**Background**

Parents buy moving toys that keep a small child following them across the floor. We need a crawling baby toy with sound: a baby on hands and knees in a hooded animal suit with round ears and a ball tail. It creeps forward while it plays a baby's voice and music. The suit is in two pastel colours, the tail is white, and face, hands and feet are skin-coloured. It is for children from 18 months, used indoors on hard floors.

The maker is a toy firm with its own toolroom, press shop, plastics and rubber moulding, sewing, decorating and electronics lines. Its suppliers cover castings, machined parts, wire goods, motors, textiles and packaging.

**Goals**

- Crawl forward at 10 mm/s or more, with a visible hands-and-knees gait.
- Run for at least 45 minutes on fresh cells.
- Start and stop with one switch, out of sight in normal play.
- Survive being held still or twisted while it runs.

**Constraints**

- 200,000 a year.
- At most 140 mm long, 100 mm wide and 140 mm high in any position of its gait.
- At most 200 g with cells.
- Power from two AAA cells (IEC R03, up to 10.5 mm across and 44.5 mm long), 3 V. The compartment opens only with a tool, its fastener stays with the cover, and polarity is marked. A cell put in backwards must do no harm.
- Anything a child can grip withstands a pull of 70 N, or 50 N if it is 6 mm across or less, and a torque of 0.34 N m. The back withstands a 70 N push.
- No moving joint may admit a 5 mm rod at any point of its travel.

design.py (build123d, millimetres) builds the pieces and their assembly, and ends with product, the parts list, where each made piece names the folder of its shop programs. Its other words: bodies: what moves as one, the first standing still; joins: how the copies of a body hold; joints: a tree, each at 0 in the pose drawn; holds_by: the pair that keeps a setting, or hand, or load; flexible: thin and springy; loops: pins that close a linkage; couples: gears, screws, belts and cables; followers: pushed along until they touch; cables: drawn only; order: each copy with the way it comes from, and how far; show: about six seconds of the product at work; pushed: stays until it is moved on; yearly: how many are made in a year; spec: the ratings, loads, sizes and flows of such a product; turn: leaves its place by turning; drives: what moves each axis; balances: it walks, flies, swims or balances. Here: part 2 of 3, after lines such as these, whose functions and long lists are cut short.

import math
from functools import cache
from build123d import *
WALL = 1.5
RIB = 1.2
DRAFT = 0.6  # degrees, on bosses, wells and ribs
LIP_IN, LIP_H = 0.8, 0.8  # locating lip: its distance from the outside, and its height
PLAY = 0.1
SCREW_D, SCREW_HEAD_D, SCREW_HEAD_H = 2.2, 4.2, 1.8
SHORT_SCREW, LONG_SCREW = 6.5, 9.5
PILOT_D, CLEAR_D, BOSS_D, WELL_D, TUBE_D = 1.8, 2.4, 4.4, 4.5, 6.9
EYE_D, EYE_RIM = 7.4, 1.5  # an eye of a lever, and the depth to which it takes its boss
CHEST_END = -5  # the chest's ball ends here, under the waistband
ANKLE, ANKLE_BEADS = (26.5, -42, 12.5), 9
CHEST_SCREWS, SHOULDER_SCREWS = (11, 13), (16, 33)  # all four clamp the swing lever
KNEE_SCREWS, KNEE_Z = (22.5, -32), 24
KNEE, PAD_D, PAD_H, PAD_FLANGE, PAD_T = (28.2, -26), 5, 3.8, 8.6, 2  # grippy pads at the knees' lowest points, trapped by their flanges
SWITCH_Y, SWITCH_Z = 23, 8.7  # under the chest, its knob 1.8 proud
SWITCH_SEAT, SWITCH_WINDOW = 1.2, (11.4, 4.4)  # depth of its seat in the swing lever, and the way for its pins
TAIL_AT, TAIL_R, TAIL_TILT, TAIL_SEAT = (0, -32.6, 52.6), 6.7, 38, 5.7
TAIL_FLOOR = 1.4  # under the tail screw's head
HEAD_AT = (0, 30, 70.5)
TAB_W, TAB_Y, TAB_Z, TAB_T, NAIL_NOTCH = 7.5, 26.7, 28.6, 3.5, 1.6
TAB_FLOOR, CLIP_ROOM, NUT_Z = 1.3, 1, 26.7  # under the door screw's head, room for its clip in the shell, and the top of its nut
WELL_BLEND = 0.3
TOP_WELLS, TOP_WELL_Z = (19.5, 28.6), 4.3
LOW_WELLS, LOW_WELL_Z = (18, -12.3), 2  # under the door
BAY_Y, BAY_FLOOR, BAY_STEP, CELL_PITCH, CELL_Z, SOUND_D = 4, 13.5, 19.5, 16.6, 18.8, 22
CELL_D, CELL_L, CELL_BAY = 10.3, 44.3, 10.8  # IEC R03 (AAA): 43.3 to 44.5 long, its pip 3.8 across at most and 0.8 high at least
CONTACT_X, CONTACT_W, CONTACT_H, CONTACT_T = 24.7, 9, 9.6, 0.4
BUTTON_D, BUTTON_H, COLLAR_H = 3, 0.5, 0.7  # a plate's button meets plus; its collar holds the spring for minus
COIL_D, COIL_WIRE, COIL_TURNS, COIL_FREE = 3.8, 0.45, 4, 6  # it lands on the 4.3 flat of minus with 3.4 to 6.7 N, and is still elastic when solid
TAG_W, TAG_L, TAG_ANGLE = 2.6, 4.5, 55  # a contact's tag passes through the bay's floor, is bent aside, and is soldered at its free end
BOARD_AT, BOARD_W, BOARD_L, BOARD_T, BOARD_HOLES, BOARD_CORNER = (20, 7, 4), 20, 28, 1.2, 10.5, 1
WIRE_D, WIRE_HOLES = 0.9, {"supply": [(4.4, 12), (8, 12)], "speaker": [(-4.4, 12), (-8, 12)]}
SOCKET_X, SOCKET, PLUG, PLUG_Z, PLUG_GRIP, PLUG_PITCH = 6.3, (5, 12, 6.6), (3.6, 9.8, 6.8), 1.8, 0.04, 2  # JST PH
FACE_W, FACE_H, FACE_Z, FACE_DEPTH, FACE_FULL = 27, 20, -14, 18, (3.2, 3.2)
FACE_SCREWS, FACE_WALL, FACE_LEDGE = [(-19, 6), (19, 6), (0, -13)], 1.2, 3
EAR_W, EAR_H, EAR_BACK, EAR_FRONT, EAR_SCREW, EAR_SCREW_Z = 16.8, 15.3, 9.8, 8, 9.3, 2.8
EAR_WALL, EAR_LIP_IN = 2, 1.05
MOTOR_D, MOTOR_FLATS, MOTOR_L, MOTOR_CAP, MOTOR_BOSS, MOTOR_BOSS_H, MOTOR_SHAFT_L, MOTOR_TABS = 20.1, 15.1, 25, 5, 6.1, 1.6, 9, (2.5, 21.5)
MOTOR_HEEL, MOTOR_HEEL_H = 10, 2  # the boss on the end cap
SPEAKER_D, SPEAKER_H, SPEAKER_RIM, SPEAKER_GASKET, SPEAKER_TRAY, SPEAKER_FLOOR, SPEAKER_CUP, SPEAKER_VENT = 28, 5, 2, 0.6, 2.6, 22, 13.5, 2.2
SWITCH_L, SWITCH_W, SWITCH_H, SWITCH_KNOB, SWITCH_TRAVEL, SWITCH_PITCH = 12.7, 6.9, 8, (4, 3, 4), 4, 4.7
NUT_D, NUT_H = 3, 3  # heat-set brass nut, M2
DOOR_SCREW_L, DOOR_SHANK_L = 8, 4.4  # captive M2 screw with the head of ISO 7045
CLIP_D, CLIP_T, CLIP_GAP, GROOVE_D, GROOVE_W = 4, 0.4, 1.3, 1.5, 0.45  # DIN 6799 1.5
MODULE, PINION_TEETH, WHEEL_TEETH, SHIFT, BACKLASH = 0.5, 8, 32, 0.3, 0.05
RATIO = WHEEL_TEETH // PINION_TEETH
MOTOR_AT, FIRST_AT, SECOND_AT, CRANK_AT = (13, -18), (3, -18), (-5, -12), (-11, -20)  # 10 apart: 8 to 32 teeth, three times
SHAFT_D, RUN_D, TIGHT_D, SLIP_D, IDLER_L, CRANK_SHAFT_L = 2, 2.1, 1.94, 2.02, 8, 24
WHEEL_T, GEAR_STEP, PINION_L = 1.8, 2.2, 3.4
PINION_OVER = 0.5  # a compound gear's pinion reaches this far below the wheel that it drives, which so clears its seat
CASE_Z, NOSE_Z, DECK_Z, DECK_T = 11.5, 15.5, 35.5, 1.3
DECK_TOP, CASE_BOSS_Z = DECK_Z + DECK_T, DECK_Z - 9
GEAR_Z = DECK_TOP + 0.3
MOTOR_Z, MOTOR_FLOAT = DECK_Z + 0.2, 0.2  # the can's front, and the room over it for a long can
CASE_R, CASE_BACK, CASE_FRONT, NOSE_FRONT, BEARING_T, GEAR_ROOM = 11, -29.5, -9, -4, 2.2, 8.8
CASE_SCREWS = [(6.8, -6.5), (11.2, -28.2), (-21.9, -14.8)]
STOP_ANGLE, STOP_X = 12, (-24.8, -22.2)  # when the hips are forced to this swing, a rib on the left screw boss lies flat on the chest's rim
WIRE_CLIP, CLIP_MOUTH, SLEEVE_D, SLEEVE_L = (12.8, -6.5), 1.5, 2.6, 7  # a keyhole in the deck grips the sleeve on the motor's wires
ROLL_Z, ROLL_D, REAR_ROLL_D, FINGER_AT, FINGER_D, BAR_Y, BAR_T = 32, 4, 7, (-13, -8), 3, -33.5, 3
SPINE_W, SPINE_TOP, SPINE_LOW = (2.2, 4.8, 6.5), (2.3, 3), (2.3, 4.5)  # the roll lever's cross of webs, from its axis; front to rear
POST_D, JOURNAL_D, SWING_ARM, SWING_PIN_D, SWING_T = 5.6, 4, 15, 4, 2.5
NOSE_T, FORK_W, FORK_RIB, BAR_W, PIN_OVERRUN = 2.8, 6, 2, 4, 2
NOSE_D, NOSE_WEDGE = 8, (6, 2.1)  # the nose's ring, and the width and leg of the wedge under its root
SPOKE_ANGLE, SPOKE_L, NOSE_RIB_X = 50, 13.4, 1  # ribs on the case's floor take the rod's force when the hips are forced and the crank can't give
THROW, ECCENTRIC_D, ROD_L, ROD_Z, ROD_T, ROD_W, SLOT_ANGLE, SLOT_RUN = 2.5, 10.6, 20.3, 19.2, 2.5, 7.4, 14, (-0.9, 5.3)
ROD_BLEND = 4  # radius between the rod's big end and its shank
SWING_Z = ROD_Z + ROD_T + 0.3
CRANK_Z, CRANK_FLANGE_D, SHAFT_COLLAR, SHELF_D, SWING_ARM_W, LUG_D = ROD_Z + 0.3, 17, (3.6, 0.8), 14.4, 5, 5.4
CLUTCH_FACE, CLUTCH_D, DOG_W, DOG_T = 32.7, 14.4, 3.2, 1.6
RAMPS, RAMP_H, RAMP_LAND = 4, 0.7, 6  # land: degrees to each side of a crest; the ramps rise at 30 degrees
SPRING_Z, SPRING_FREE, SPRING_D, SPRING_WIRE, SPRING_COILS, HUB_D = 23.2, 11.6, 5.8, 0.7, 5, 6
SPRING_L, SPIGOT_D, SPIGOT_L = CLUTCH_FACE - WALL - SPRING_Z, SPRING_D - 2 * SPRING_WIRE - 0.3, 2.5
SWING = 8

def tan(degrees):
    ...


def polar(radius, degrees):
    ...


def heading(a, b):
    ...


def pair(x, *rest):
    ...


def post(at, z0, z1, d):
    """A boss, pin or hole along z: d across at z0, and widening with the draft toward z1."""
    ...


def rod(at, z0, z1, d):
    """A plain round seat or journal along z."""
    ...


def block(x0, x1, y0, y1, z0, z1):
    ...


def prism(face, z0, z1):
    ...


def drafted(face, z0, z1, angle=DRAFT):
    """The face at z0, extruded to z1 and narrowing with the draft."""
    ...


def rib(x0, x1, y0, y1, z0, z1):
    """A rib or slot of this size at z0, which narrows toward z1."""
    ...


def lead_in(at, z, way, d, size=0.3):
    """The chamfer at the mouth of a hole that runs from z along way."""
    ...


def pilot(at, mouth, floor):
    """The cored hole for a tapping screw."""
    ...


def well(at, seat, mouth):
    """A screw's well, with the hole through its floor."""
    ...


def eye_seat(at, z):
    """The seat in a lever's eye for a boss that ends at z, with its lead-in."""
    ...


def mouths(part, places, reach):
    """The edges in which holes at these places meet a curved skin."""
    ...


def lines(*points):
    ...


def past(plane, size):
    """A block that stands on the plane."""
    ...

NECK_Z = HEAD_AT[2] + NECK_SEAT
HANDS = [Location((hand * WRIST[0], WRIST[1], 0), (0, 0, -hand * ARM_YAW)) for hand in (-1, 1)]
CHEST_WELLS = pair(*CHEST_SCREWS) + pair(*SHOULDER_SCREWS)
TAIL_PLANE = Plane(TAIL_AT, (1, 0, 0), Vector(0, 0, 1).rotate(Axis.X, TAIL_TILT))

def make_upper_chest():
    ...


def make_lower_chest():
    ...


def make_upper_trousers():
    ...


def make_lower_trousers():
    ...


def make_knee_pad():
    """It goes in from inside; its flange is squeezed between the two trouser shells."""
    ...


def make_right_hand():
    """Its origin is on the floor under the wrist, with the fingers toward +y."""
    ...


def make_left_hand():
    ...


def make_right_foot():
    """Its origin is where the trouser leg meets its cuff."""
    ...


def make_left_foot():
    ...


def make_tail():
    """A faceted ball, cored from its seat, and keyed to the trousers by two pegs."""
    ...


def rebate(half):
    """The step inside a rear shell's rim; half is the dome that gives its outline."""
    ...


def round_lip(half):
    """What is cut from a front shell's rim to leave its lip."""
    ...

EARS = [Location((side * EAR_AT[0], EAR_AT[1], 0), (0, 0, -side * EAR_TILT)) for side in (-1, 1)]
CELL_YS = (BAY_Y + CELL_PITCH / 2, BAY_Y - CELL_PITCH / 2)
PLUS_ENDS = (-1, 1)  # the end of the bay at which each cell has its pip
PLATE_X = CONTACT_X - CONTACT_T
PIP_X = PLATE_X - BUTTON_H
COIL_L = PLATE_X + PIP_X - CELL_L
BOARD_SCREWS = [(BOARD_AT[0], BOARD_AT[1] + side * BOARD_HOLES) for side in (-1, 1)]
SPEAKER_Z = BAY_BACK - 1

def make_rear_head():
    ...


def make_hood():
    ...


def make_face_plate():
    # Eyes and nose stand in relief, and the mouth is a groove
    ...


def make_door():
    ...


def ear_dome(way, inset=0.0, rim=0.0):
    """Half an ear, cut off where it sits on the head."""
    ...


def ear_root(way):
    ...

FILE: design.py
def make_rear_ear():
    at = (0, EAR_SCREW)
    with BuildPart() as ear:
        add([ear_dome(1), ear_root(1)])
        add([ear_dome(1, EAR_WALL, 1), rebate(ear_dome(1, EAR_LIP_IN - PLAY))], mode=Mode.SUBTRACT)
        add(post(at, EAR_SCREW_Z - WALL, 12, TUBE_D) & ear_dome(1, WALL / 2))
        add(well(at, EAR_SCREW_Z, 12), mode=Mode.SUBTRACT)
        fillet(mouths(ear.part, [at], WELL_D), WELL_BLEND)
    return ear.part


def make_front_ear():
    at = (0, EAR_SCREW)
    with BuildPart() as ear:
        add(ear_dome(-1, 0, LIP_H))
        add([ear_dome(-1, EAR_WALL, 2), round_lip(ear_dome(-1, EAR_LIP_IN))], mode=Mode.SUBTRACT)
        add(ear_root(-1))
        add(post(at, EAR_SCREW_Z - WALL, -10, BOSS_D) & ear_dome(-1, WALL / 2, 2))
        add(pilot(at, EAR_SCREW_Z - WALL, -4.6), mode=Mode.SUBTRACT)
    return ear.part


# Electrics

POLE_Y = CELL_Z - BAY_FLOOR
TAG_FLAT = math.radians(TAG_ANGLE) * 1.5 * CONTACT_T + TAG_L
COLLAR_D = COIL_D - 2 * COIL_WIRE
PLUS_PLATE, MINUS_PLATE, BRIDGE_PLATE = [(0, True)], [(0, False)], [(-CELL_PITCH / 2, False), (CELL_PITCH / 2, True)]  # each pole's place, and is it plus


def bent_tag(x):
    """A tag as it is bent back behind the bay's floor."""
    with BuildSketch(Plane.YZ.offset(x - TAG_W / 2)) as side:
        with BuildLine():
            bend = CenterArc((-WALL, -CONTACT_T), 1.5 * CONTACT_T, 90, TAG_ANGLE)
            Line(bend @ 1, bend @ 1 + polar(TAG_L, 180 + TAG_ANGLE))
        trace(line_width=CONTACT_T)
    return Solid.extrude(side.sketch.face(), (TAG_W, 0, 0))


def contact(poles, fitted=True):
    """A plate that stands along y from the bay's floor, with a button for plus or a collar for minus. Its tags are straight until it is fitted."""
    with BuildPart() as plate:
        with BuildSketch():
            Rectangle(CONTACT_W + poles[-1][0] - poles[0][0], CONTACT_H, align=(Align.CENTER, Align.MIN))
            with Locations(*[(x, 0) for x, _ in poles]):
                Rectangle(TAG_W, WALL + (0 if fitted else TAG_FLAT), align=(Align.CENTER, Align.MAX))
        extrude(amount=CONTACT_T)
        for x, plus in poles:
            if plus:
                for z, mode in ((CONTACT_T, Mode.ADD), (0, Mode.SUBTRACT)):
                    add(Solid.make_cone(BUTTON_D / 2 + BUTTON_H, BUTTON_D / 2, BUTTON_H, Plane((x, POLE_Y, z))), mode=mode)
            else:
                add(rod((x, POLE_Y), 0, CONTACT_T + COLLAR_H, COLLAR_D))
                add(rod((x, POLE_Y), -1, 2, COLLAR_D - CONTACT_T), mode=Mode.SUBTRACT)
            if fitted:
                add(bent_tag(x))
    return plate.part


def make_terminal():
    return contact(PLUS_PLATE)


def make_spring_terminal():
    return contact(MINUS_PLATE)


def make_bridge():
    return contact(BRIDGE_PLATE)


def coil(d, wire, long):
    with BuildPart() as spring:
        with BuildSketch():
            Circle(d / 2)
            Circle(d / 2 - wire, mode=Mode.SUBTRACT)
        extrude(amount=long)
    return spring.part


def make_cell_spring():
    return coil(COIL_D, COIL_WIRE, COIL_L)


def plug_outline(tight=0.0):
    """The plug's body, with the rib that lets it in one way round only."""
    with BuildSketch() as outline:
        Rectangle(PLUG[0] - tight, PLUG[1] - tight)
        with Locations((-PLUG[0] / 2, 0)):
            Rectangle(1.4, 2 * PLUG_PITCH)
    return outline.face()


def make_socket():
    with BuildPart() as socket:
        Box(*SOCKET, align=(Align.CENTER, Align.CENTER, Align.MIN))
        add(prism(plug_outline(PLUG_GRIP), PLUG_Z, SOCKET[2]), mode=Mode.SUBTRACT)
    return socket.part


def make_plug():
    with BuildPart() as plug:
        extrude(plug_outline(), PLUG[2])
        chamfer(plug.faces().sort_by(Axis.Z)[0].edges().filter_by(lambda edge: edge.length > 3), 0.3)
    return plug.part


def make_board():
    with BuildPart() as board:
        with BuildSketch():
            RectangleRounded(BOARD_W, BOARD_L, BOARD_CORNER)
            with Locations((0, -BOARD_HOLES), (0, BOARD_HOLES)):
                Circle(CLEAR_D / 2, mode=Mode.SUBTRACT)
        extrude(amount=BOARD_T)
    return board.part


def make_cell():
    with BuildPart() as cell:
        add(rod((0, 0), 0, CELL_L - 1.2, CELL_D))
        fillet(cell.edges().filter_by(GeomType.CIRCLE), 0.5)
        add(rod((0, 0), 1, CELL_L, 3.7))
    return cell.part


def make_speaker_basket():
    a, b, g = SPEAKER_D / 2 - SPEAKER_RIM - 0.8, SPEAKER_FLOOR / 2, -SPEAKER_GASKET
    with BuildPart() as basket:
        with BuildSketch(Plane.XZ):  # 0.5 mm sheet, pressed to a tray with a flat rim
            Polygon((0, -SPEAKER_TRAY), (b, -SPEAKER_TRAY), (a, g), (SPEAKER_D / 2, g), (SPEAKER_D / 2, g - 0.5), (a + 0.5, g - 0.5), (b + 0.4, -SPEAKER_TRAY - 0.5), (0, -SPEAKER_TRAY - 0.5), align=None)
        revolve(axis=Axis.Z)
        with PolarLocations((SPEAKER_CUP + SPEAKER_FLOOR) / 4, 6):
            Cylinder(SPEAKER_VENT / 2, 100, mode=Mode.SUBTRACT)
        add(rod((0, 0), -SPEAKER_H, -SPEAKER_TRAY, SPEAKER_CUP))  # the magnet in its cup
        fillet(basket.edges().group_by(Axis.Z)[0], 0.5)
    return basket.part


def make_speaker_cone():
    a, g, c = SPEAKER_D / 2 - SPEAKER_RIM, -SPEAKER_GASKET, SPEAKER_CUP * 0.36
    roll, low = 0.07 * SPEAKER_D, -SPEAKER_TRAY + 0.6
    with BuildPart() as cone:
        with BuildSketch(Plane.XZ):  # rim, roll, cone and dome: one curve drawn twice, 0.25 mm apart
            with BuildLine():
                for up in (0, 0.25):
                    Line((a - 0.02, g + up), (a - 0.8, g + up))
                    ThreePointArc((a - 0.8, g + up), (a - 0.8 - roll / 2, g + up + 0.1 * roll), (a - 0.8 - roll, g + up))
                    Line((a - 0.8 - roll, g + up), (c, low + up))
                    ThreePointArc((c, low + up), (c / 2, low + up + 0.19 * c), (0, low + up + 0.25 * c))
                Line((a - 0.02, g), (a - 0.02, g + 0.25))
                Line((0, low + 0.25 * c), (0, low + 0.25 * c + 0.25))
            make_face()
        revolve(axis=Axis.Z)
    return cone.part


def make_speaker_gasket():
    with BuildPart() as gasket:
        with BuildSketch():
            Circle(SPEAKER_D / 2)
            Circle(SPEAKER_D / 2 - SPEAKER_RIM, mode=Mode.SUBTRACT)
        extrude(amount=-SPEAKER_GASKET)
    return gasket.part


SPEAKER_PADS = pair(SPEAKER_CUP * 0.1, -(SPEAKER_FLOOR + SPEAKER_CUP) / 4, -SPEAKER_TRAY - 1.1)


def make_speaker_pads():
    wide = (SPEAKER_FLOOR - SPEAKER_CUP) / 2 - 0.6
    with BuildPart() as pads:
        with Locations((0, *SPEAKER_PADS[0][1:])):
            Box(SPEAKER_CUP * 0.38, wide, 0.6, align=(Align.CENTER, Align.CENTER, Align.MIN))
        with Locations(*SPEAKER_PADS):
            Cylinder(SPEAKER_CUP * 0.08, 0.2, align=(Align.CENTER, Align.CENTER, Align.MAX))  # solder
    return pads.part


def make_switch():
    with BuildPart() as switch:
        add(block(-SWITCH_L / 2, SWITCH_L / 2, -SWITCH_W / 2, SWITCH_W / 2, 0, SWITCH_H))
        with Locations((0, 0, SWITCH_H)):
            Box(SWITCH_KNOB[0] + SWITCH_TRAVEL, SWITCH_KNOB[1] + 2 * PLAY, 2, mode=Mode.SUBTRACT)
        with GridLocations(SWITCH_PITCH, 0, 3, 1):
            Box(1.2, 0.4, 3, align=(Align.CENTER, Align.CENTER, Align.MAX))
    return switch.part


def make_switch_knob():
    with BuildPart() as knob:
        with Locations((-SWITCH_TRAVEL / 2, 0, SWITCH_H - 0.95)):
            Box(SWITCH_KNOB[0], SWITCH_KNOB[1], SWITCH_KNOB[2] + 0.95, align=(Align.CENTER, Align.CENTER, Align.MIN))
    return knob.part


def can_outline(out=0.0, at=(0, 0)):
    with BuildSketch() as outline:
        with Locations(at):
            Circle(MOTOR_D / 2 + out)
            Rectangle(MOTOR_D + 10, MOTOR_FLATS + 2 * out, mode=Mode.INTERSECT)
    return outline.face()


def make_motor():
    with BuildPart() as motor:
        add(prism(can_outline(), 0, MOTOR_CAP - MOTOR_L))
        fillet(motor.faces().sort_by(Axis.Z)[-1].edges(), 0.9)
        add(prism(can_outline(-0.5), MOTOR_CAP - MOTOR_L, -MOTOR_L))  # end cap
        add([rod((0, 0), 0, MOTOR_BOSS_H, MOTOR_BOSS), rod((0, 0), -MOTOR_L - MOTOR_HEEL_H, -MOTOR_L, MOTOR_HEEL)])
        add(rod((0, 0), -2.6, 3, SHAFT_D + 0.04), mode=Mode.SUBTRACT)
        add([block(x - 1, x + 1, 6, MOTOR_FLATS / 2, -down - 1, -down + 1) for x, down in pair(*MOTOR_TABS)])  # terminals, on the cap's flat
    return motor.part


PIN_CHAMFER = 0.2


def pin(long):
    with BuildPart() as shaft:
        add(rod((0, 0), 0, long, SHAFT_D))
        chamfer(shaft.edges().filter_by(GeomType.CIRCLE), PIN_CHAMFER)
    return shaft.part


def make_motor_shaft():
    return pin(MOTOR_SHAFT_L + 2.5)


def make_idler_pin():
    return pin(IDLER_L)


CRANK_SHAFT_TOP = GEAR_Z + WHEEL_T / 2
CRANK_SHAFT_Z = CRANK_SHAFT_TOP - CRANK_SHAFT_L
SHAFT_SEAT = CRANK_Z - SHAFT_COLLAR[1] - PLAY


def make_crank_shaft():
    """Its collar carries the crank against the clutch spring; it is knurled where the output gear is pressed on."""
    top = CRANK_Z - CRANK_SHAFT_Z
    with BuildPart() as shaft:
        add([pin(CRANK_SHAFT_L), rod((0, 0), top - SHAFT_COLLAR[1], top, SHAFT_COLLAR[0])])
    return shaft.part


def pan_head(d, long, head, high, tip):
    with BuildPart() as part:
        with BuildSketch(Plane.XZ) as side:
            Polygon((0, high), (0, -long), (tip[0], -long), (d / 2, tip[1] - long), (d / 2, 0), (head / 2, 0), (head / 2, high), align=None)
            fillet(side.vertices().group_by(Axis.Y)[-1].sort_by(Axis.X)[-1], 0.6 * high)
        revolve(axis=Axis.Z)
        with BuildSketch(Plane.XY.offset(high + 0.1)):  # cross recess
            Rectangle(0.6 * head, 0.55)
            Rectangle(0.55, 0.6 * head)
        extrude(amount=-1.3, mode=Mode.SUBTRACT)
    return part.part


def make_short_screw():
    return pan_head(SCREW_D, SHORT_SCREW, SCREW_HEAD_D, SCREW_HEAD_H, (0.2, 1.8))


def make_long_screw():
    return pan_head(SCREW_D, LONG_SCREW, SCREW_HEAD_D, SCREW_HEAD_H, (0.2, 1.8))


def make_door_screw():
    """A captive screw: its plain shank ends in a groove for the clip."""
    with BuildPart() as screw:
        add(pan_head(2, DOOR_SCREW_L, 4, 1.6, (0.75, 0.25)))
        with BuildSketch(Plane.XY.offset(-DOOR_SHANK_L)):
            Circle(CLIP_D / 2)
            Circle(GROOVE_D / 2, mode=Mode.SUBTRACT)
        extrude(amount=GROOVE_W, mode=Mode.SUBTRACT)
    return screw.part


def make_door_nut():
    with BuildPart() as nut:
        with BuildSketch():
            Circle(NUT_D / 2)
            Circle(1, mode=Mode.SUBTRACT)
        extrude(amount=-NUT_H)
    return nut.part


def make_wire_sleeve():
    with BuildPart() as sleeve:
        with BuildSketch():
            Circle(SLEEVE_D / 2)
            Circle(WIRE_D + 0.05, mode=Mode.SUBTRACT)
        extrude(amount=SLEEVE_L)
    return sleeve.part


def make_retainer():
    """An E-clip in the door screw's groove. It can't pass the door's hole, so the screw stays in the door."""
    with BuildPart() as clip:
        with BuildSketch():
            Circle(CLIP_D / 2)
            Circle(GROOVE_D / 2, mode=Mode.SUBTRACT)
            Rectangle(CLIP_D, CLIP_GAP, align=(Align.MIN, Align.CENTER), mode=Mode.SUBTRACT)
        extrude(amount=CLIP_T)
    return clip.part


# Drive

def teeth(count, shift, addendum):
    """An involute spur gear of 20 degrees, with a tooth on +x."""
    pitch = MODULE * count / 2
    base, tip, root = pitch * math.cos(math.radians(20)), pitch + MODULE * (addendum + shift), pitch - MODULE * (1.25 - shift)
    involute = lambda angle: math.degrees(math.tan(angle) - angle)
    thick = MODULE * (math.pi / 2 + 2 * shift * tan(20)) - BACKLASH
    half = lambda r: math.degrees(thick / 2 / pitch) + involute(math.radians(20)) - involute(math.acos(min(base / r, 1)))
    low = max(base, root + 0.1)
    flank, edges = [low, low + 0.4 * (tip - low), tip], []
    for k in range(count):
        at = 360 * k / count
        rise, fall = [polar(r, at - half(r)) for r in flank], [polar(r, at + half(r)) for r in flank[::-1]]
        onward = at + 360 / count
        edges += [Edge.make_three_point_arc(*rise), Edge.make_line(rise[-1], fall[0]), Edge.make_three_point_arc(*fall),
                  *lines(fall[-1], polar(root, at + half(low)), polar(root, onward - half(low)), polar(low, onward - half(low)))]
    return Face(Wire(edges))


def pinion_teeth():
    return teeth(PINION_TEETH, SHIFT, 0.9)


def wheel_teeth():
    return teeth(WHEEL_TEETH, -SHIFT, 1)


def bore(z0, z1, d):
    """A hole on the axis with a lead-in at both ends."""
    return [rod((0, 0), z0 - 1, z1 + 1, d), lead_in((0, 0), z0, 1, d, 0.15), lead_in((0, 0), z1, -1, d, 0.15)]


def make_pinion():
    with BuildPart() as pinion:
        extrude(pinion_teeth(), PINION_L, dir=(0, 0, 1))
        add(bore(0, PINION_L, TIGHT_D), mode=Mode.SUBTRACT)
    return pinion.part


def make_compound_gear():
    with BuildPart() as gear:
        add(prism(pinion_teeth(), -PINION_OVER, GEAR_STEP))
        add(prism(wheel_teeth(), GEAR_STEP, GEAR_STEP + WHEEL_T))
        add(bore(-PINION_OVER, GEAR_STEP + WHEEL_T, RUN_D), mode=Mode.SUBTRACT)
    return gear.part


def ramps():
    """The clutch's teeth, which stand on z = 0. Their edges run toward the axis and their notches are open at both ends, so nothing wedges."""
    foot = 180 / RAMPS - RAMP_LAND
    corners = [(-foot, 0), (-RAMP_LAND, RAMP_H), (RAMP_LAND, RAMP_H), (foot, 0)]
    tooth = Solid.make_loft([Wire.make_polygon([polar(r, angle) + (0, 0, z) for angle, z in corners]) for r in (0.8, 4.2)], ruled=True)
    return [tooth.rotate(Axis.Z, 360 * k / RAMPS) for k in range(RAMPS)]


def make_output_gear():
    """Its hub runs in the deck and ends in the clutch's notches; the shaft is pressed in to the floor of its bore."""
    face = CLUTCH_FACE - GEAR_Z
    with BuildPart() as gear:
        extrude(wheel_teeth(), WHEEL_T, dir=(0, 0, 1))
        add(post((0, 0), face, 0, HUB_D - 0.1))
        add([rod((0, 0), face, CRANK_SHAFT_TOP - GEAR_Z, TIGHT_D), lead_in((0, 0), face + RAMP_H, 1, TIGHT_D, 0.15), rod((0, 0), face, face + RAMP_H, TIGHT_D + 0.6)], mode=Mode.SUBTRACT)
        add([tooth.moved(Pos(0, 0, face)) for tooth in ramps()], mode=Mode.SUBTRACT)
    return gear.part


def make_clutch_ring():
    """It slides on the crank's two dogs and takes nothing but torque; the spring holds its teeth in the output gear's hub."""
    with BuildPart() as ring:
        with BuildSketch():
            Circle(CLUTCH_D / 2)
            with Locations((0, -CLUTCH_D / 2), (0, CLUTCH_D / 2)):
                Rectangle(DOG_W, 2 * DOG_T + 0.4, mode=Mode.SUBTRACT)
        extrude(amount=-WALL)
        add([rod((0, 0), -WALL - SPIGOT_L, -WALL, SPIGOT_D), *[tooth & rod((0, 0), 0, 1, HUB_D) for tooth in ramps()]])
        add([*bore(-WALL - SPIGOT_L, 0, RUN_D), rod((0, 0), 0, 1, RUN_D + 0.6)], mode=Mode.SUBTRACT)
    return ring.part


def make_crank():
    """An eccentric, free on the shaft. Its flange keeps the rod down, and carries two dogs that the clutch ring turns."""
    top = SPRING_Z - CRANK_Z
    with BuildPart() as crank:
        add(rod((THROW, 0), 0, ROD_T, ECCENTRIC_D))
        chamfer(crank.edges().group_by(Axis.Z)[0], 0.3)
        add(rod((THROW, 0), 0, ROD_T, ECCENTRIC_D - 2 * RIB - 0.2).cut(rod((0, 0), 0, top, 5), block(-5, 2, -6, 6, 0, top)), mode=Mode.SUBTRACT)
        add([rod((0, 0), ROD_T, top, CRANK_FLANGE_D), rod((0, 0), top, top + SPIGOT_L, SPIGOT_D)])
        for side in (-1, 1):
            dog = rib(-DOG_W / 2, DOG_W / 2, side * (CLUTCH_D / 2 - DOG_T), side * CLUTCH_D / 2, top, DECK_Z - 0.4 - CRANK_Z)
            add(dog.chamfer(0.4, None, dog.edges().group_by(Axis.Z)[-1]))
        add(bore(0, top + SPIGOT_L, RUN_D), mode=Mode.SUBTRACT)
    return crank.part


def make_clutch_spring():
    return coil(SPRING_D, SPRING_WIRE, SPRING_L)


# The linkage as it stands: the rod joins the eccentric to the swing lever's pin, and the roll lever's finger runs in its slot.
SWING_PIN = polar(SWING_ARM, 180 - SWING)
SPAN = (SWING_PIN - Vector(CRANK_AT)).length
CRANK_ANGLE = heading(Vector(CRANK_AT), SWING_PIN) + math.degrees(math.acos((THROW ** 2 + SPAN ** 2 - ROD_L ** 2) / (2 * THROW * SPAN)))
ECCENTRIC = Vector(CRANK_AT) + polar(THROW, CRANK_ANGLE)
ROD_ANGLE = heading(ECCENTRIC, SWING_PIN)
FINGER_ON_ROD = (Vector(FINGER_AT) - ECCENTRIC).rotate(Axis.Z, -ROD_ANGLE)


def make_rod():
    with BuildPart() as link:
        with BuildSketch() as outline:
            Circle(ECCENTRIC_D / 2 + WALL)
            Rectangle(ROD_L - 4, ROD_W, align=(Align.MIN, Align.CENTER))
            fillet(outline.vertices().group_by(Axis.X)[0], ROD_BLEND)
            Polygon((ROD_L - 4, -ROD_W / 2), (ROD_L, -SWING_PIN_D / 2 - RIB), (ROD_L, SWING_PIN_D / 2 + RIB), (ROD_L - 4, ROD_W / 2), align=None)
            with Locations((ROD_L, 0)):
                Circle(SWING_PIN_D / 2 + RIB)
            with Locations(FINGER_ON_ROD + polar(sum(SLOT_RUN) / 2, SLOT_ANGLE)):
                SlotCenterToCenter(SLOT_RUN[1] - SLOT_RUN[0], FINGER_D + 0.45, rotation=SLOT_ANGLE, mode=Mode.SUBTRACT)
        extrude(amount=ROD_T)
        for at, d in (((0, 0), ECCENTRIC_D), ((ROD_L, 0), SWING_PIN_D)):
            add([rod(at, -1, ROD_T + 1, d + 0.15), lead_in(at, ROD_T, -1, d + 0.15, 0.2)], mode=Mode.SUBTRACT)
    return link.part


NOSE_TOP, DECK_BOSS = NOSE_Z + NOSE_T, DECK_Z - 1.7

def make_swing_lever():
    """Its post runs in the frame at top and bottom; the chest's four screws clamp the eyes of its ribbed fork, which backs the switch."""
    top, plate_top = DECK_BOSS - 0.4, SWING_Z + SWING_T
    x_seat, y_seat, back = SWITCH_L / 2 + PLAY, SWITCH_W / 2 + PLAY, SWITCH_Z + SWITCH_H + PLAY / 2
    with BuildPart() as lever:
        with BuildSketch(Plane.XY.offset(plate_top)):
            for x, y in pair(*SHOULDER_SCREWS):
                SlotCenterPoint((0.44 * x, 0.44 * y), (0.88 * x, 0.88 * y), FORK_RIB)
        extrude(amount=top - plate_top, taper=DRAFT)
        add(past(Plane((0, CHEST_SCREWS[1], top), (1, 0, 0), Vector(0, 0, 1).rotate(Axis.X, -24)), 60), mode=Mode.SUBTRACT)  # the ribs fall toward the front
        with BuildSketch(Plane.XY.offset(SWING_Z)):
            SlotCenterPoint((-SWING_ARM / 2, 0), (0, 0), SWING_ARM_W)
            SlotCenterPoint((Vector(-SWING_ARM, 0) + Vector(CHEST_WELLS[0])) / 2, CHEST_WELLS[0], SWING_ARM_W)  # a strut ties the arm's pin to the nearest eye
            for x, y in pair(*SHOULDER_SCREWS):
                SlotCenterPoint((x / 2, y / 2), (x, y), FORK_W)
            SlotCenterPoint((0, CHEST_SCREWS[1]), CHEST_SCREWS, FORK_W)
            with Locations((0, SWITCH_Y)):
                Rectangle(2 * CHEST_SCREWS[0], 2 * (y_seat + RIB + PLAY))
                Rectangle(*SWITCH_WINDOW, mode=Mode.SUBTRACT)
        extrude(amount=SWING_T)
        add([rod(at, SWING_Z, plate_top + EYE_RIM, EYE_D) for at in CHEST_WELLS])
        add([eye_seat(at, plate_top).fuse(rod(at, SWING_Z, plate_top, CLEAR_D)) for at in CHEST_WELLS], mode=Mode.SUBTRACT)
        x, y = x_seat + RIB + PLAY, y_seat + RIB + PLAY
        add(rib(-x, x, SWITCH_Y - y, SWITCH_Y + y, SWING_Z, back - SWITCH_SEAT))  # the switch's seat
        x, y = (size / 2 + PLAY for size in SWITCH_WINDOW)
        add([rib(-x, x, SWITCH_Y - y, SWITCH_Y + y, back, SWING_Z), block(-x_seat, x_seat, SWITCH_Y - y_seat, SWITCH_Y + y_seat, 0, back)], mode=Mode.SUBTRACT)
        foot = Solid.make_cone(POST_D / 2, FORK_W / 2, SWING_Z - NOSE_TOP - PLAY, Plane.XY.offset(NOSE_TOP + PLAY))
        add([foot, post((0, 0), DECK_BOSS - PLAY, SWING_Z + SWING_T, POST_D)])
        for at, end, root, d in (((0, 0), NOSE_Z, NOSE_TOP + PLAY, JOURNAL_D), ((0, 0), DECK_TOP, DECK_BOSS - PLAY, JOURNAL_D), ((-SWING_ARM, 0), ROD_Z - PIN_OVERRUN, SWING_Z, SWING_PIN_D)):
            journal = rod(at, end, root, d)
            add(journal.chamfer(0.3, None, journal.edges().group_by(Axis.Z)[-1 if end > root else 0]))
        add([post((0, 0), SWING_Z + SWING_T, DECK_TOP + 1, 1.7), post((0, 0), SWING_Z, NOSE_Z - 2, 1.8)], mode=Mode.SUBTRACT)
    return lever.part


BAR_DROP = [(4, ROLL_Z), (KNEE_SCREWS[0] - EYE_D / 2, KNEE_Z + BAR_T / 2)]  # the roll lever's arms slope down between these places


def sloped_bar(reach):
    """All that lies between the top and the underside of the finger's arm on the roll lever."""
    middle = [(-reach, BAR_DROP[1][1]), *[(-x, z) for x, z in BAR_DROP[::-1]], *BAR_DROP, (reach, BAR_DROP[1][1])]
    return Solid.extrude(Face(Wire.make_polygon([(x, 0, z + BAR_T / 2) for x, z in middle] + [(x, 0, z - BAR_T / 2) for x, z in middle[::-1]])), (0, -40, 0))


def bar_section(x, z):
    """A section of the roll lever's bar, which is widest at height z."""
    side = [(BAR_W / 2 - abs(up - z) * tan(DRAFT), up) for up in (KNEE_Z, z, z + BAR_T)]
    return Wire.make_polygon([(x, BAR_Y + half, up) for half, up in side] + [(x, BAR_Y - half, up) for half, up in side[::-1]])


def make_roll_lever():
    """A cross of webs between a thick rear journal and a thin front one; the trousers' screws clamp the eyes of its bar."""
    front, back, behind = NOSE_FRONT - BEARING_T - PLAY, CASE_BACK + BEARING_T + PLAY, CASE_BACK - 2 * PLAY
    with BuildPart() as lever:
        with BuildSketch(Plane.XY.offset(KNEE_Z)):  # the finger's arm
            SlotCenterPoint((FINGER_AT[0] / 2, FINGER_AT[1]), FINGER_AT, FINGER_D + 0.3)
        extrude(amount=12)
        add(sloped_bar(30), mode=Mode.INTERSECT)
        places = [*BAR_DROP, (KNEE_SCREWS[0] - 1.5, BAR_DROP[1][1])]
        add(Solid.make_loft([bar_section(x, z) for x, z in [*[(-x, z) for x, z in places[::-1]], *places]], ruled=True))
        for at in pair(*KNEE_SCREWS):  # the eyes' rims taper, to clear the trousers
            add([rod(at, KNEE_Z, KNEE_Z + BAR_T, EYE_D), Solid.make_cone(EYE_D / 2, EYE_D / 2 - 0.55, EYE_RIM, Plane((*at, KNEE_Z + BAR_T)))])
        add([eye_seat(at, KNEE_Z + BAR_T).fuse(rod(at, KNEE_Z, KNEE_Z + BAR_T, CLEAR_D)) for at in pair(*KNEE_SCREWS)], mode=Mode.SUBTRACT)
        narrow, wide, widest = SPINE_W
        with BuildSketch(Plane.XY.offset(ROLL_Z)):  # the flat web; its shoulders take a pull at the legs
            for side in ([(narrow, front - 1), (narrow, MOTOR_AT[1] - 3), (wide, back + 1), (wide, back)], [(wide, behind), (widest, BAR_Y + BAR_W / 2), (widest, BAR_Y)]):
                Polygon(*side[::-1], *[(-x, y) for x, y in side], align=None)
        extrude(amount=BAR_T / 2, both=True)
        with BuildSketch(Plane.YZ):  # the upright web
            with Locations((0, ROLL_Z)):
                for y0, y1, k in ((back, front - 1, 0), (BAR_Y, behind, 1)):
                    Polygon((y0, -SPINE_LOW[1]), (y1, -SPINE_LOW[k]), (y1, SPINE_TOP[k]), (y0, SPINE_TOP[1]), align=None)
        extrude(amount=BAR_T / 2, both=True)
        for y0, y1, d in ((NOSE_FRONT, front, ROLL_D), (front, front - 1, ROLL_D + 1), (back, behind, REAR_ROLL_D)):  # journals and collar
            add(Solid.make_cylinder(d / 2, y0 - y1, Plane((0, y1, ROLL_Z), z_dir=(0, 1, 0))))
        finger = post(FINGER_AT, ROD_Z - 0.6 * ROD_T, 28.2, FINGER_D - 0.05)
        add(finger.chamfer(0.4, None, finger.edges().group_by(Axis.Z)[0]))
    return lever.part


def case_outlines(inset=0.0):
    """Round the crank, round the motor, and between them."""
    with BuildSketch() as chamber:
        with Locations(CRANK_AT):
            Circle(CASE_R - inset)
    between = Face.make_rect(20 - 2 * inset, CASE_FRONT - CASE_BACK - 2 * inset, Plane((-1, (CASE_FRONT + CASE_BACK) / 2, 0)))
    return [chamber.face(), can_outline(RIB + 0.35 - inset, MOTOR_AT), between]


NOSE_X = (-5.5, 9.5)
ROLL_BEARINGS = [(NOSE_FRONT - BEARING_T, NOSE_FRONT, ROLL_D), (CASE_BACK, CASE_BACK + BEARING_T, REAR_ROLL_D)]
ROLL_PLAY = 0.07
REAR_WALL_X = 8.4  # the rear bearing's thick wall runs on into the corner at the motor, and takes a pull at the legs
MOTOR_FOOT = MOTOR_Z - MOTOR_L


def roll_bore(y0, y1, d):
    return Solid.make_cylinder(d / 2 + ROLL_PLAY, y1 - y0 + 2, Plane((0, y0 - 1, ROLL_Z), z_dir=(0, 1, 0)))


def roll_slots():
    """The case's halves of the roll bearings, open toward the deck."""
    return [roll_bore(y0, y1, d).fuse(block(-d / 2 - ROLL_PLAY, d / 2 + ROLL_PLAY, y0 - 1, y1 + 1, ROLL_Z, DECK_Z + 1)) for y0, y1, d in ROLL_BEARINGS]


CASE_FLOORS = (CASE_Z, MOTOR_FOOT - RIB, CASE_Z)
MOTOR_OPEN = [(16.8, 30, -30, 0, 0, 25.5), (9.4, 30, -11, 0, 0, 25.5)]  # the wall is open where the trousers roll past, and at the motor's terminals
ROD_WINDOW = (-19, -3, -15, NOSE_FRONT - BEARING_T, DECK_Z, NOSE_Z - 0.3)


def nose_wall(front):
    """The wall over the nose leans back, and widens toward the top."""
    ends = [Wire.make_polygon([(x, y, z) for x, y in ((-4.2 - k, NOSE_FRONT - 1), (4.2 + k, NOSE_FRONT - 1), (4.2 + k, front - k), (-4.2 - k, front - k))]) for z, k in ((NOSE_Z, 0), (DECK_Z, 0.2))]
    return Solid.make_loft(ends, ruled=True)


def make_gear_case():
    with BuildPart() as case:
        bodies = [drafted(face, DECK_Z, z) for face, z in zip(case_outlines(), CASE_FLOORS)]
        add([body.chamfer(RIB, None, body.edges().group_by(Axis.Z)[0]) for body in bodies])  # the trousers roll past these edges
        add([rib(*NOSE_X, CASE_FRONT - 1, NOSE_FRONT, DECK_Z, NOSE_Z), *[post(at, CASE_BOSS_Z, DECK_Z, BOSS_D) for at in CASE_SCREWS[1:]]])
        boss = Vector(CASE_SCREWS[2]).rotate(Axis.Z, -STOP_ANGLE)
        add(rib(*STOP_X, boss.Y, CHEST_END, DECK_Z, CASE_BOSS_Z).rotate(Axis.Z, STOP_ANGLE))  # the swing's stop
        add(rib(REAR_WALL_X, CASE_SCREWS[1][0], CASE_BACK, CASE_BACK + BEARING_T + 1, DECK_Z, CASE_BOSS_Z))  # ties the rear wall to its screw boss
        add([drafted(face, DECK_Z, z + RIB) for face, z in zip(case_outlines(RIB), CASE_FLOORS)], mode=Mode.SUBTRACT)
        add(rib(NOSE_X[0] + RIB, 3.5, CASE_FRONT - 3, NOSE_FRONT - BEARING_T, DECK_Z, NOSE_TOP), mode=Mode.SUBTRACT)
        add(rib(*ROD_WINDOW), mode=Mode.SUBTRACT)  # the rod and the finger leave here
        add([*[rib(*sizes) for sizes in MOTOR_OPEN], post(CASE_SCREWS[0], CASE_BOSS_Z, 0, 2.4)], mode=Mode.SUBTRACT)
        add([rod(MOTOR_AT, 0, MOTOR_FOOT + 1, MOTOR_HEEL + PLAY), lead_in(MOTOR_AT, MOTOR_FOOT, -1, MOTOR_HEEL + PLAY)], mode=Mode.SUBTRACT)  # the motor's rear boss sits in the floor
        add(rib(-REAR_ROLL_D / 2 - 1, REAR_WALL_X, CASE_BACK + 0.6, CASE_BACK + BEARING_T + 0.1, CASE_Z + 1, DECK_Z))  # bearings of the roll lever
        add(nose_wall(NOSE_FRONT + 0.3))
        with BuildSketch(Plane.XY.offset(NOSE_Z)):  # the nose carries the swing lever
            Circle(NOSE_D / 2)
            Rectangle(NOSE_D, 1 - NOSE_FRONT, align=(Align.CENTER, Align.MAX))
        extrude(amount=NOSE_T)
        with BuildSketch(Plane.YZ):  # the wedge under its root
            with Locations((CASE_FRONT - RIB / 2, NOSE_Z)):
                Polygon((0, 0), (0, -NOSE_WEDGE[1]), (NOSE_WEDGE[1], 0), align=None)
        extrude(amount=NOSE_WEDGE[0] / 2, both=True)
        add(post(CRANK_AT, SHAFT_SEAT, CASE_Z + 1, 4.6))
        half, reach = RIB / 2 + PLAY, (SHELF_D - RIB) / 2
        with Locations(Location(CRANK_AT, SPOKE_ANGLE)):  # a cross of ribs braces the crank shaft's boss, and one arm runs on into the nose
            add([rib(-reach, SPOKE_L, -half, half, CASE_Z + 1, NOSE_TOP), rib(-half, half, -reach, reach, CASE_Z + 1, NOSE_TOP)])
        add(rib(NOSE_RIB_X - half, NOSE_RIB_X + half, CASE_BACK + RIB, CASE_FRONT - RIB / 2, CASE_Z + 1, NOSE_TOP))  # ties the nose to the rear wall
        with BuildSketch(Plane.XZ, mode=Mode.PRIVATE) as shelf:  # the rod slides on this ring
            with Locations(((SHELF_D - RIB) / 2, CASE_Z + 1)):
                Trapezoid(RIB + 0.2, ROD_Z - PLAY - CASE_Z - 1, 90 - 2.5 * DRAFT, align=(Align.CENTER, Align.MIN))
        add(Solid.revolve(shelf.sketch.face(), 360, Axis.Z).moved(Pos(CRANK_AT)))
        floor = case.edges().filter_by_position(Axis.Z, CASE_Z + RIB - PLAY, CASE_Z + RIB + PLAY)
        fillet([edge for edge in floor if math.dist(tuple(edge.center())[:2], CRANK_AT) < (SHELF_D + RIB) / 2], RIB / 2)  # roots of the boss, the cross and the ring
        add([pilot(at, DECK_Z, DECK_Z - 7.5) for at in CASE_SCREWS], mode=Mode.SUBTRACT)
        add([rod((0, 0), NOSE_Z - 2, NOSE_TOP + 1, JOURNAL_D + 0.15), lead_in((0, 0), NOSE_TOP, -1, JOURNAL_D + 0.15)], mode=Mode.SUBTRACT)
        add([rod(CRANK_AT, CRANK_SHAFT_Z - 0.4, SHAFT_SEAT, RUN_D), lead_in(CRANK_AT, SHAFT_SEAT, -1, RUN_D)], mode=Mode.SUBTRACT)
        add(roll_slots(), mode=Mode.SUBTRACT)
    return case.part


COVER_ROOMS = [(FIRST_AT, GEAR_ROOM, 2), (MOTOR_AT, 3.4, 2), (SECOND_AT, GEAR_ROOM, 1), (CRANK_AT, GEAR_ROOM, 0)]  # centre, radius, the wheel's level


def level_z(level):
    return GEAR_Z + level * GEAR_STEP


def roof(level):
    return level_z(level) + WHEEL_T + 0.4


IDLERS = [(FIRST_AT, level_z(1) - 2.4, level_z(1) - PINION_OVER), (SECOND_AT, level_z(2) - 0.4 - IDLER_L, level_z(0) - PINION_OVER)]  # centre, the pin's foot, the gear's foot


def make_gear_deck():
    """It closes the case, centres the motor and carries the gears."""
    with BuildPart() as deck:
        with BuildSketch(Plane.XY.offset(DECK_Z)):
            add(case_outlines())
            for at, r, _ in COVER_ROOMS:
                with Locations(at):
                    Circle(r + RIB)
            with Locations(*CASE_SCREWS):
                Circle(LUG_D / 2)
            Polygon((NOSE_X[0], CASE_FRONT - 2), (NOSE_X[1], CASE_FRONT - 2), (NOSE_X[1], NOSE_FRONT), (2.4, 2.4), (-2.4, 2.4), (NOSE_X[0], NOSE_FRONT), align=None)
            with Locations((NOSE_X[1] - 1, NOSE_FRONT)):
                Rectangle(7.5, 6, align=(Align.MIN, Align.MAX))
            with Locations(WIRE_CLIP):
                Circle(SLEEVE_D / 2 - PLAY, mode=Mode.SUBTRACT)
                Polygon(*pair(CLIP_MOUTH / 2, 0), (CLIP_MOUTH / 2, 1.5), *pair(-SLEEVE_D / 2 - 0.3, 3), (-CLIP_MOUTH / 2, 1.5), align=None, mode=Mode.SUBTRACT)
        extrude(amount=DECK_T)
        add([rod((0, 0), DECK_BOSS, DECK_TOP, JOURNAL_D + 2.8), block(-ROLL_D / 2, ROLL_D / 2, NOSE_FRONT - 0.5, 0, DECK_BOSS + 0.4, DECK_Z)])  # the swing bearing, tied to the front cap
        add([block(-d / 2, d / 2, y0, y1, ROLL_Z + d / 4, DECK_Z) for y0, y1, d in ROLL_BEARINGS])  # caps of the roll bearings
        add([roll_bore(*bearing) for bearing in ROLL_BEARINGS], mode=Mode.SUBTRACT)
        add(prism(can_outline(0.2, MOTOR_AT), DECK_Z, MOTOR_Z + MOTOR_FLOAT), mode=Mode.SUBTRACT)
        for at, foot, gear in IDLERS:
            add(rod(at, foot - 1, gear - PLAY, 4))
            add([rod(at, foot, gear, SLIP_D), rod(at, gear - PLAY, gear + 1, 5.8), lead_in(at, gear - PLAY, -1, SLIP_D, 0.15)], mode=Mode.SUBTRACT)
        for at, d, z in (((0, 0), JOURNAL_D + 0.15, DECK_BOSS), (MOTOR_AT, MOTOR_BOSS + 0.1, MOTOR_Z + MOTOR_FLOAT), (CRANK_AT, HUB_D + 0.15, DECK_Z), *[(at, CLEAR_D, DECK_Z) for at in CASE_SCREWS]):
            add([rod(at, DECK_BOSS - 1, DECK_TOP + 1, d), lead_in(at, z, 1, d, 0.2)], mode=Mode.SUBTRACT)
    return deck.part


def make_gear_cover():
    with BuildPart() as cover:
        for at, r, level in COVER_ROOMS:
            cup = post(at, roof(level) + RIB, DECK_TOP, 2 * (r + RIB) - 0.2)
            add(cup.fillet(1.6, cup.edges().group_by(Axis.Z)[-1]))
        with BuildSketch(Plane.XY.offset(DECK_TOP)):  # lugs for the screws
            for at, toward in zip(CASE_SCREWS, (FIRST_AT, FIRST_AT, CRANK_AT)):
                SlotCenterPoint((Vector(at) + Vector(toward)) / 2, at, LUG_D)
        extrude(amount=RIB)
        add([post(at, roof(level), DECK_TOP - 1, 2 * r) for at, r, level in COVER_ROOMS], mode=Mode.SUBTRACT)
        add(rod(FIRST_AT, roof(2) - 0.25, roof(2) + 2.5, BOSS_D))  # the first gear's pin is held at both ends
        add([rod(FIRST_AT, DECK_TOP, IDLERS[0][1] + IDLER_L + PLAY, SHAFT_D + 0.05), lead_in(FIRST_AT, roof(2) - 0.25, 1, SHAFT_D + 0.05)], mode=Mode.SUBTRACT)
        add(rod(CRANK_AT, roof(0) - 0.25, roof(0) + 0.5, SHAFT_D))  # thrust pads over the crank shaft and the second gear
        add(rod(SECOND_AT, roof(1) - 0.28, roof(1) + 0.5, BOSS_D).cut(rod(FIRST_AT, DECK_TOP, 50, 2 * GEAR_ROOM + 0.3)))
        add([rod(at, DECK_TOP - 1, 50, CLEAR_D) for at in CASE_SCREWS] + [post(at, DECK_TOP + RIB, 50, WELL_D) for at in CASE_SCREWS], mode=Mode.SUBTRACT)
        add(rod(MOTOR_AT, DECK_TOP, 50, 3), mode=Mode.SUBTRACT)  # the motor's shaft ends in the roof
    return cover.part


def meshing(driver, driven, driven_angle):
    """The angle of a pinion whose tooth stands in the gap of the wheel that it drives."""
    line = heading(Vector(driver), Vector(driven))
    return line - RATIO * (driven_angle - line - 180 - 180 / WHEEL_TEETH)


SECOND_ANGLE = meshing(SECOND_AT, CRANK_AT, CRANK_ANGLE)
FIRST_ANGLE = meshing(FIRST_AT, SECOND_AT, SECOND_ANGLE)
PINION_ANGLE = meshing(MOTOR_AT, FIRST_AT, FIRST_ANGLE)

HEAD = Location(HEAD_AT, (90, 0, 0))
HIPS = Rot(0, 0, SWING)
FLIP = Rot(180, 0, 0)
SWITCH = Pos(0, SWITCH_Y, SWITCH_Z + SWITCH_H) * FLIP
SPEAKER = HEAD * Pos(0, BAY_Y, SPEAKER_Z)
BOARD = HEAD * Pos(BOARD_AT[0], BOARD_AT[1], BOARD_AT[2] + BOARD_T) * FLIP
ON_BOARD = BOARD * Pos(SOCKET_X, 0, BOARD_T)


def in_frame(at, z, angle=0):
    return HIPS * Location((at[0], at[1], z), (0, 0, angle))


def in_bay(end, y, x=CONTACT_X, z=BAY_FLOOR):
    return HEAD * Plane((end * x, y, z), (0, -end, 0), (-end, 0, 0)).location


if __name__ == "__main__":
    rear_ear, front_ear, pad, cell, cell_spring = make_rear_ear(), make_front_ear(), make_knee_pad(), make_cell(), make_cell_spring()
    compound_gear, idler_pin, short_screw, long_screw = make_compound_gear(), make_idler_pin(), make_short_screw(), make_long_screw()
    assembly = Compound(children=[
        Location() * make_upper_chest(),  # Upper chest-1
        Location() * make_lower_chest(),  # Lower chest-1
        HANDS[0] * make_left_hand(),  # Left hand-1
        HANDS[1] * make_right_hand(),  # Right hand-1
        SWITCH * make_switch(),  # Switch-1
        SWITCH * make_switch_knob(),  # Switch knob-1
        Location() * make_swing_lever(),  # Swing lever-1
        *[Pos(*at, SWING_Z - WALL) * FLIP * long_screw for at in CHEST_WELLS],  # Chest screw
        HIPS * make_upper_trousers(),  # Upper trousers-1
        HIPS * make_lower_trousers(),  # Lower trousers-1
        HIPS * Pos(-ANKLE[0], *ANKLE[1:]) * make_left_foot(),  # Left foot-1
        HIPS * Pos(*ANKLE) * make_right_foot(),  # Right foot-1
        HIPS * TAIL_PLANE.location * make_tail(),  # Tail-1
        HIPS * TAIL_PLANE.offset(-TAIL_SEAT - TAIL_FLOOR).location * FLIP * long_screw,  # Tail screw-1
        *[in_frame(at, 0) * pad for at in pair(*KNEE)],  # Knee pad
        *[in_frame(at, KNEE_Z - WALL) * FLIP * long_screw for at in pair(*KNEE_SCREWS)],  # Knee screw
        HIPS * make_roll_lever(),  # Roll lever-1
        HIPS * make_gear_case(),  # Gear case-1
        HIPS * make_gear_deck(),  # Gear deck-1
        HIPS * make_gear_cover(),  # Gear cover-1
        *[in_frame(at, DECK_TOP + RIB) * long_screw for at in CASE_SCREWS],  # Case screw
        in_frame(MOTOR_AT, MOTOR_Z) * make_motor(),  # Motor-1
        in_frame(MOTOR_AT, MOTOR_Z - 2.5) * make_motor_shaft(),  # Motor shaft-1
        in_frame(MOTOR_AT, level_z(2) + WHEEL_T - PINION_L, PINION_ANGLE) * make_pinion(),  # Pinion-1
        in_frame(FIRST_AT, level_z(1), FIRST_ANGLE) * compound_gear,  # Compound gear-1
        in_frame(SECOND_AT, level_z(0), SECOND_ANGLE) * compound_gear,  # Compound gear-2
        *[in_frame(at, foot) * idler_pin for at, foot, _ in IDLERS],  # Idler pin
        in_frame(CRANK_AT, GEAR_Z, CRANK_ANGLE) * make_output_gear(),  # Output gear-1
        in_frame(CRANK_AT, CRANK_SHAFT_Z) * make_crank_shaft(),  # Crank shaft-1
        in_frame(CRANK_AT, CLUTCH_FACE, CRANK_ANGLE) * make_clutch_ring(),  # Clutch ring-1
        in_frame(CRANK_AT, CRANK_Z, CRANK_ANGLE) * make_crank(),  # Crank-1
        in_frame(CRANK_AT, SPRING_Z) * make_clutch_spring(),  # Clutch spring-1
        in_frame(tuple(ECCENTRIC), ROD_Z, ROD_ANGLE) * make_rod(),  # Rod-1
        in_frame(WIRE_CLIP, DECK_TOP + 0.7 - SLEEVE_L) * make_wire_sleeve(),  # Wire sleeve-1
        HEAD * make_rear_head(),  # Rear head-1
        HEAD * make_hood(),  # Hood-1
        HEAD * Pos(0, 0, FACE_Z) * make_face_plate(),  # Face plate-1
        *[HEAD * Pos(*at, FACE_Z + WALL) * short_screw for at in FACE_SCREWS],  # Face screw
        *[HEAD * Pos(*at, z) * long_screw for wells, z in ((TOP_WELLS, TOP_WELL_Z), (LOW_WELLS, LOW_WELL_Z)) for at in pair(*wells)],  # Head screw
        *[HEAD * place * rear_ear for place in EARS],  # Rear ear
        *[HEAD * place * front_ear for place in EARS],  # Front ear
        *[HEAD * place * Pos(0, EAR_SCREW, EAR_SCREW_Z) * short_screw for place in EARS],  # Ear screw
        HEAD * make_door(),  # Door-1
        HEAD * Pos(0, TAB_Y, TAB_Z + TAB_T) * make_door_screw(),  # Door screw-1
        HEAD * Location((0, TAB_Y, TAB_Z + TAB_T - DOOR_SHANK_L), (0, 0, -90)) * make_retainer(),  # Retainer-1
        HEAD * Pos(0, TAB_Y, NUT_Z) * make_door_nut(),  # Door nut-1
        in_bay(-1, CELL_YS[0]) * make_terminal(),  # Terminal-1
        in_bay(-1, CELL_YS[1]) * make_spring_terminal(),  # Spring terminal-1
        in_bay(1, BAY_Y) * make_bridge(),  # Bridge-1
        *[in_bay(-end, y, PLATE_X, CELL_Z) * cell_spring for end, y in zip(PLUS_ENDS, CELL_YS)],  # Cell spring
        *[in_bay(-end, y, CELL_L - PIP_X, CELL_Z) * cell for end, y in zip(PLUS_ENDS, CELL_YS)],  # Cell
        SPEAKER * make_speaker_basket(),  # Speaker basket-1
        SPEAKER * make_speaker_cone(),  # Speaker cone-1
        SPEAKER * make_speaker_gasket(),  # Speaker gasket-1
        SPEAKER * make_speaker_pads(),  # Speaker pads-1
        BOARD * make_board(),  # Board-1
        ON_BOARD * make_socket(),  # Socket-1
        ON_BOARD * Pos(0, 0, PLUG_Z) * make_plug(),  # Plug-1
        *[HEAD * Pos(*at, BOARD_AT[2]) * FLIP * short_screw for at in BOARD_SCREWS],  # Board screw
    ])


def xyz(point):
    return [round(v, 3) for v in Vector(point)]


def on_hips(*point):
    return xyz(Vector(*point).rotate(Axis.Z, SWING))


def on_head(*point):
    return xyz((HEAD * Pos(*point)).position)


def copies(name, count):
    return [f"{name}-{k + 1}" for k in range(count)]


def made(names, material, finish, **words):
    return {name: {"folder": name.lower().replace(" ", "_"), "material": material, "finish": finish, **words} for name in names.split(", ")}


def put(names, way, travel, **words):
    return {"put": names.split(", ") if isinstance(names, str) else names, "from": way, "travel": travel, **words}


def lead(colour, fixed, on_frame=()):
    """A 28 AWG wire through these points of the chest and head, and then of the frame."""
    points = [Vector(p) for p in (*fixed, *[on_hips(*p) for p in on_frame])]
    ways = [(points[min(k + 1, len(points) - 1)] - points[max(k - 1, 0)]).normalized() for k in range(len(points))]
    return {"d": WIRE_D, "finish": f"{colour} plastic", "through": [["chest" if k < len(fixed) else "frame", xyz(p), xyz(way)] for k, (p, way) in enumerate(zip(points, ways))]}


def in_head(*points):
    return [on_head(*p) for p in points]


def from_board(name, pole):
    return [xyz((BOARD * Pos(*WIRE_HOLES[name][pole], BOARD_T + up)).position) for up in (0, 3)]


def from_tag(y):
    tip = (in_bay(-1, y) * Pos(Vector(0, -TAG_L, 0).rotate(Axis.X, TAG_ANGLE) - (0, WALL + CONTACT_T, 0))).position
    return [xyz(tip + (0, ahead, 0)) for ahead in (0, 4)]


def from_plug(way):
    """Ways 0 and 1 go to the switch, 2 and 3 to the motor; each wire has a loop of slack above the neck."""
    plug = [xyz((ON_BOARD * Pos(0, (1.5 - way) * PLUG_PITCH, PLUG_Z + PLUG[2] + up)).position) for up in (0, 2)]
    return plug + in_head((21, 10 + 1.5 * way, -9), (11, 14 + 1.5 * way, -9), (4.5 - 1.5 * way, 6, -9), (4.5 - 1.5 * way, -8, -5))


def down_the_neck(x, y):
    return [(x, HEAD_AT[1] + y, NECK_Z + up) for up in (7, -3)]


def to_switch(x):
    return [(x, SWITCH_Y + 0.6, SWITCH_Z + SWITCH_H + up) for up in (7, 2)]


MINT, BLUE, SKIN, WHITE = "#c3dfdd plastic", "#8fdbe8 plastic", "#f2cdb9 plastic", "white plastic"
LOUDSPEAKER = "small loudspeaker 28 x 5, 8 ohm, 0.5 W"
MOTOR, SLIDE_SWITCH = "brushed DC motor, size 130 with side terminals, a knurled shaft and a closed end cap, 3 V, 12000 rpm, stall 2.1 A", "slide switch SPDT, 12.7 x 6.9, 4 mm travel, lever 4"
UP, DOWN, FORWARD, BACKWARD = [0, 0, 1], [0, 0, -1], [0, 1, 0], [0, -1, 0]

product = {
    "name": "Crawling baby toy with sound",
    "yearly": 200000,
    "pieces": {
        **made("Upper chest, Lower chest, Rear head, Hood, Door", "ABS", MINT),
        **made("Upper trousers, Lower trousers, Rear ear, Front ear", "ABS", BLUE),
        **made("Face plate, Left hand, Right hand, Left foot, Right foot", "ABS", SKIN),
        **made("Tail, Gear case, Gear deck, Gear cover", "ABS", WHITE),
        **made("Pinion, Compound gear, Output gear, Clutch ring, Crank, Rod, Swing lever", "acetal (POM)", WHITE),
        **made("Roll lever", "die-cast aluminium EN AC-46000", "aluminium"),
        **made("Knee pad", "TPE", BLUE),
        **made("Crank shaft", "cold-heading steel C10C", "nickel"),
        **made("Clutch spring", "spring steel", "steel"),
        **made("Cell spring", "spring steel", "nickel"),
        **made("Terminal, Spring terminal, Bridge", "steel DC01", "nickel", set=True),
        **made("Board", "FR4", "green"),
        "Motor": {"bought": MOTOR, "material": "steel", "finish": "zinc steel", "grams": 16.6},
        "Motor shaft": {"bought": MOTOR, "material": "steel", "finish": "steel", "grams": 0.3},
        "Switch": {"bought": SLIDE_SWITCH, "material": "steel", "finish": "nickel", "grams": 1.5},
        "Switch knob": {"bought": SLIDE_SWITCH, "material": "PA6", "finish": "black plastic", "grams": 0.1},
        "Speaker basket": {"bought": LOUDSPEAKER, "material": "zinc steel", "finish": "zinc steel", "grams": 5.2},
        "Speaker cone": {"bought": LOUDSPEAKER, "material": "paper or polyester film", "finish": "black", "grams": 0.16, "flexible": True},
        "Speaker gasket": {"bought": LOUDSPEAKER, "material": "grey board", "finish": "grey", "grams": 0.08},
        "Speaker pads": {"bought": LOUDSPEAKER, "material": "epoxy board with solder pads", "finish": "green", "grams": 0.03},
        "Cell": {"bought": "CELL AAA", "grams": 11.5},
        "Idler pin": {"bought": "ISO2338 2x8"},
        **{name: {"bought": "TAPPING 2.2x9.5"} for name in ("Chest screw", "Knee screw", "Case screw", "Head screw", "Tail screw")},
        **{name: {"bought": "TAPPING 2.2x6.5"} for name in ("Face screw", "Ear screw", "Board screw")},
        "Door screw": {"bought": "captive pan head screw M2 x 8, grooved for an E-clip", "material": "steel", "finish": "nickel", "grams": 0.25,
                       "threads": [{"male": True, "d": 2, "pitch": 0.4, "from": [0, 0, -DOOR_SHANK_L], "to": [0, 0, -DOOR_SCREW_L]}]},
        "Retainer": {"bought": "DIN6799 1.5"},
        "Door nut": {"bought": "INSERT M2x3"},
        "Socket": {"bought": "JST PH header B4B-PH-SM4-TB, 4 ways, 2 A", "material": "PA6", "finish": WHITE, "grams": 0.4},
        "Plug": {"bought": "JST PH housing PHR-4 with crimp contacts, 2 A", "material": "PA6", "finish": WHITE, "grams": 0.2},
        "Wire sleeve": {"bought": "silicone sleeving 2.6 x 1.9, 7 long", "material": "silicone", "finish": "black rubber", "grams": 0.02}},
    "bodies": {
        "chest": ["Upper chest-1"],
        "frame": ["Gear case-1", "Gear deck-1", "Gear cover-1", *copies("Case screw", 3), "Motor-1", *copies("Idler pin", 2), "Wire sleeve-1"],
        "hips": ["Upper trousers-1", "Lower trousers-1", "Left foot-1", "Right foot-1", "Tail-1", "Tail screw-1", "Roll lever-1", *copies("Knee pad", 2), *copies("Knee screw", 2)],
        "crank": ["Crank shaft-1", "Output gear-1", "Clutch ring-1", "Crank-1", "Clutch spring-1"],  # the crank turns with its shaft only until the clutch slips
        "rod": ["Rod-1"], "second gear": ["Compound gear-2"], "first gear": ["Compound gear-1"], "rotor": ["Motor shaft-1", "Pinion-1"], "knob": ["Switch knob-1"]},
    "joins": [
        ["Pinion-1", "Motor shaft-1", "press"], ["Output gear-1", "Crank shaft-1", "press"],  # on knurls, which are drawn plain
        *[[name, "Lower trousers-1", "press"] for name in copies("Knee pad", 2)],
        ["Wire sleeve-1", "Gear deck-1", "press"],  # squeezed sideways through the mouth of a tight keyhole
        ["Cell spring-1", "Bridge-1", "crimp"], ["Cell spring-2", "Spring terminal-1", "crimp"],
        ["Door nut-1", "Rear head-1", "press"], ["Speaker gasket-1", "Rear head-1", "glue"], ["Socket-1", "Board-1", "solder"], ["Plug-1", "Socket-1", "press"]],
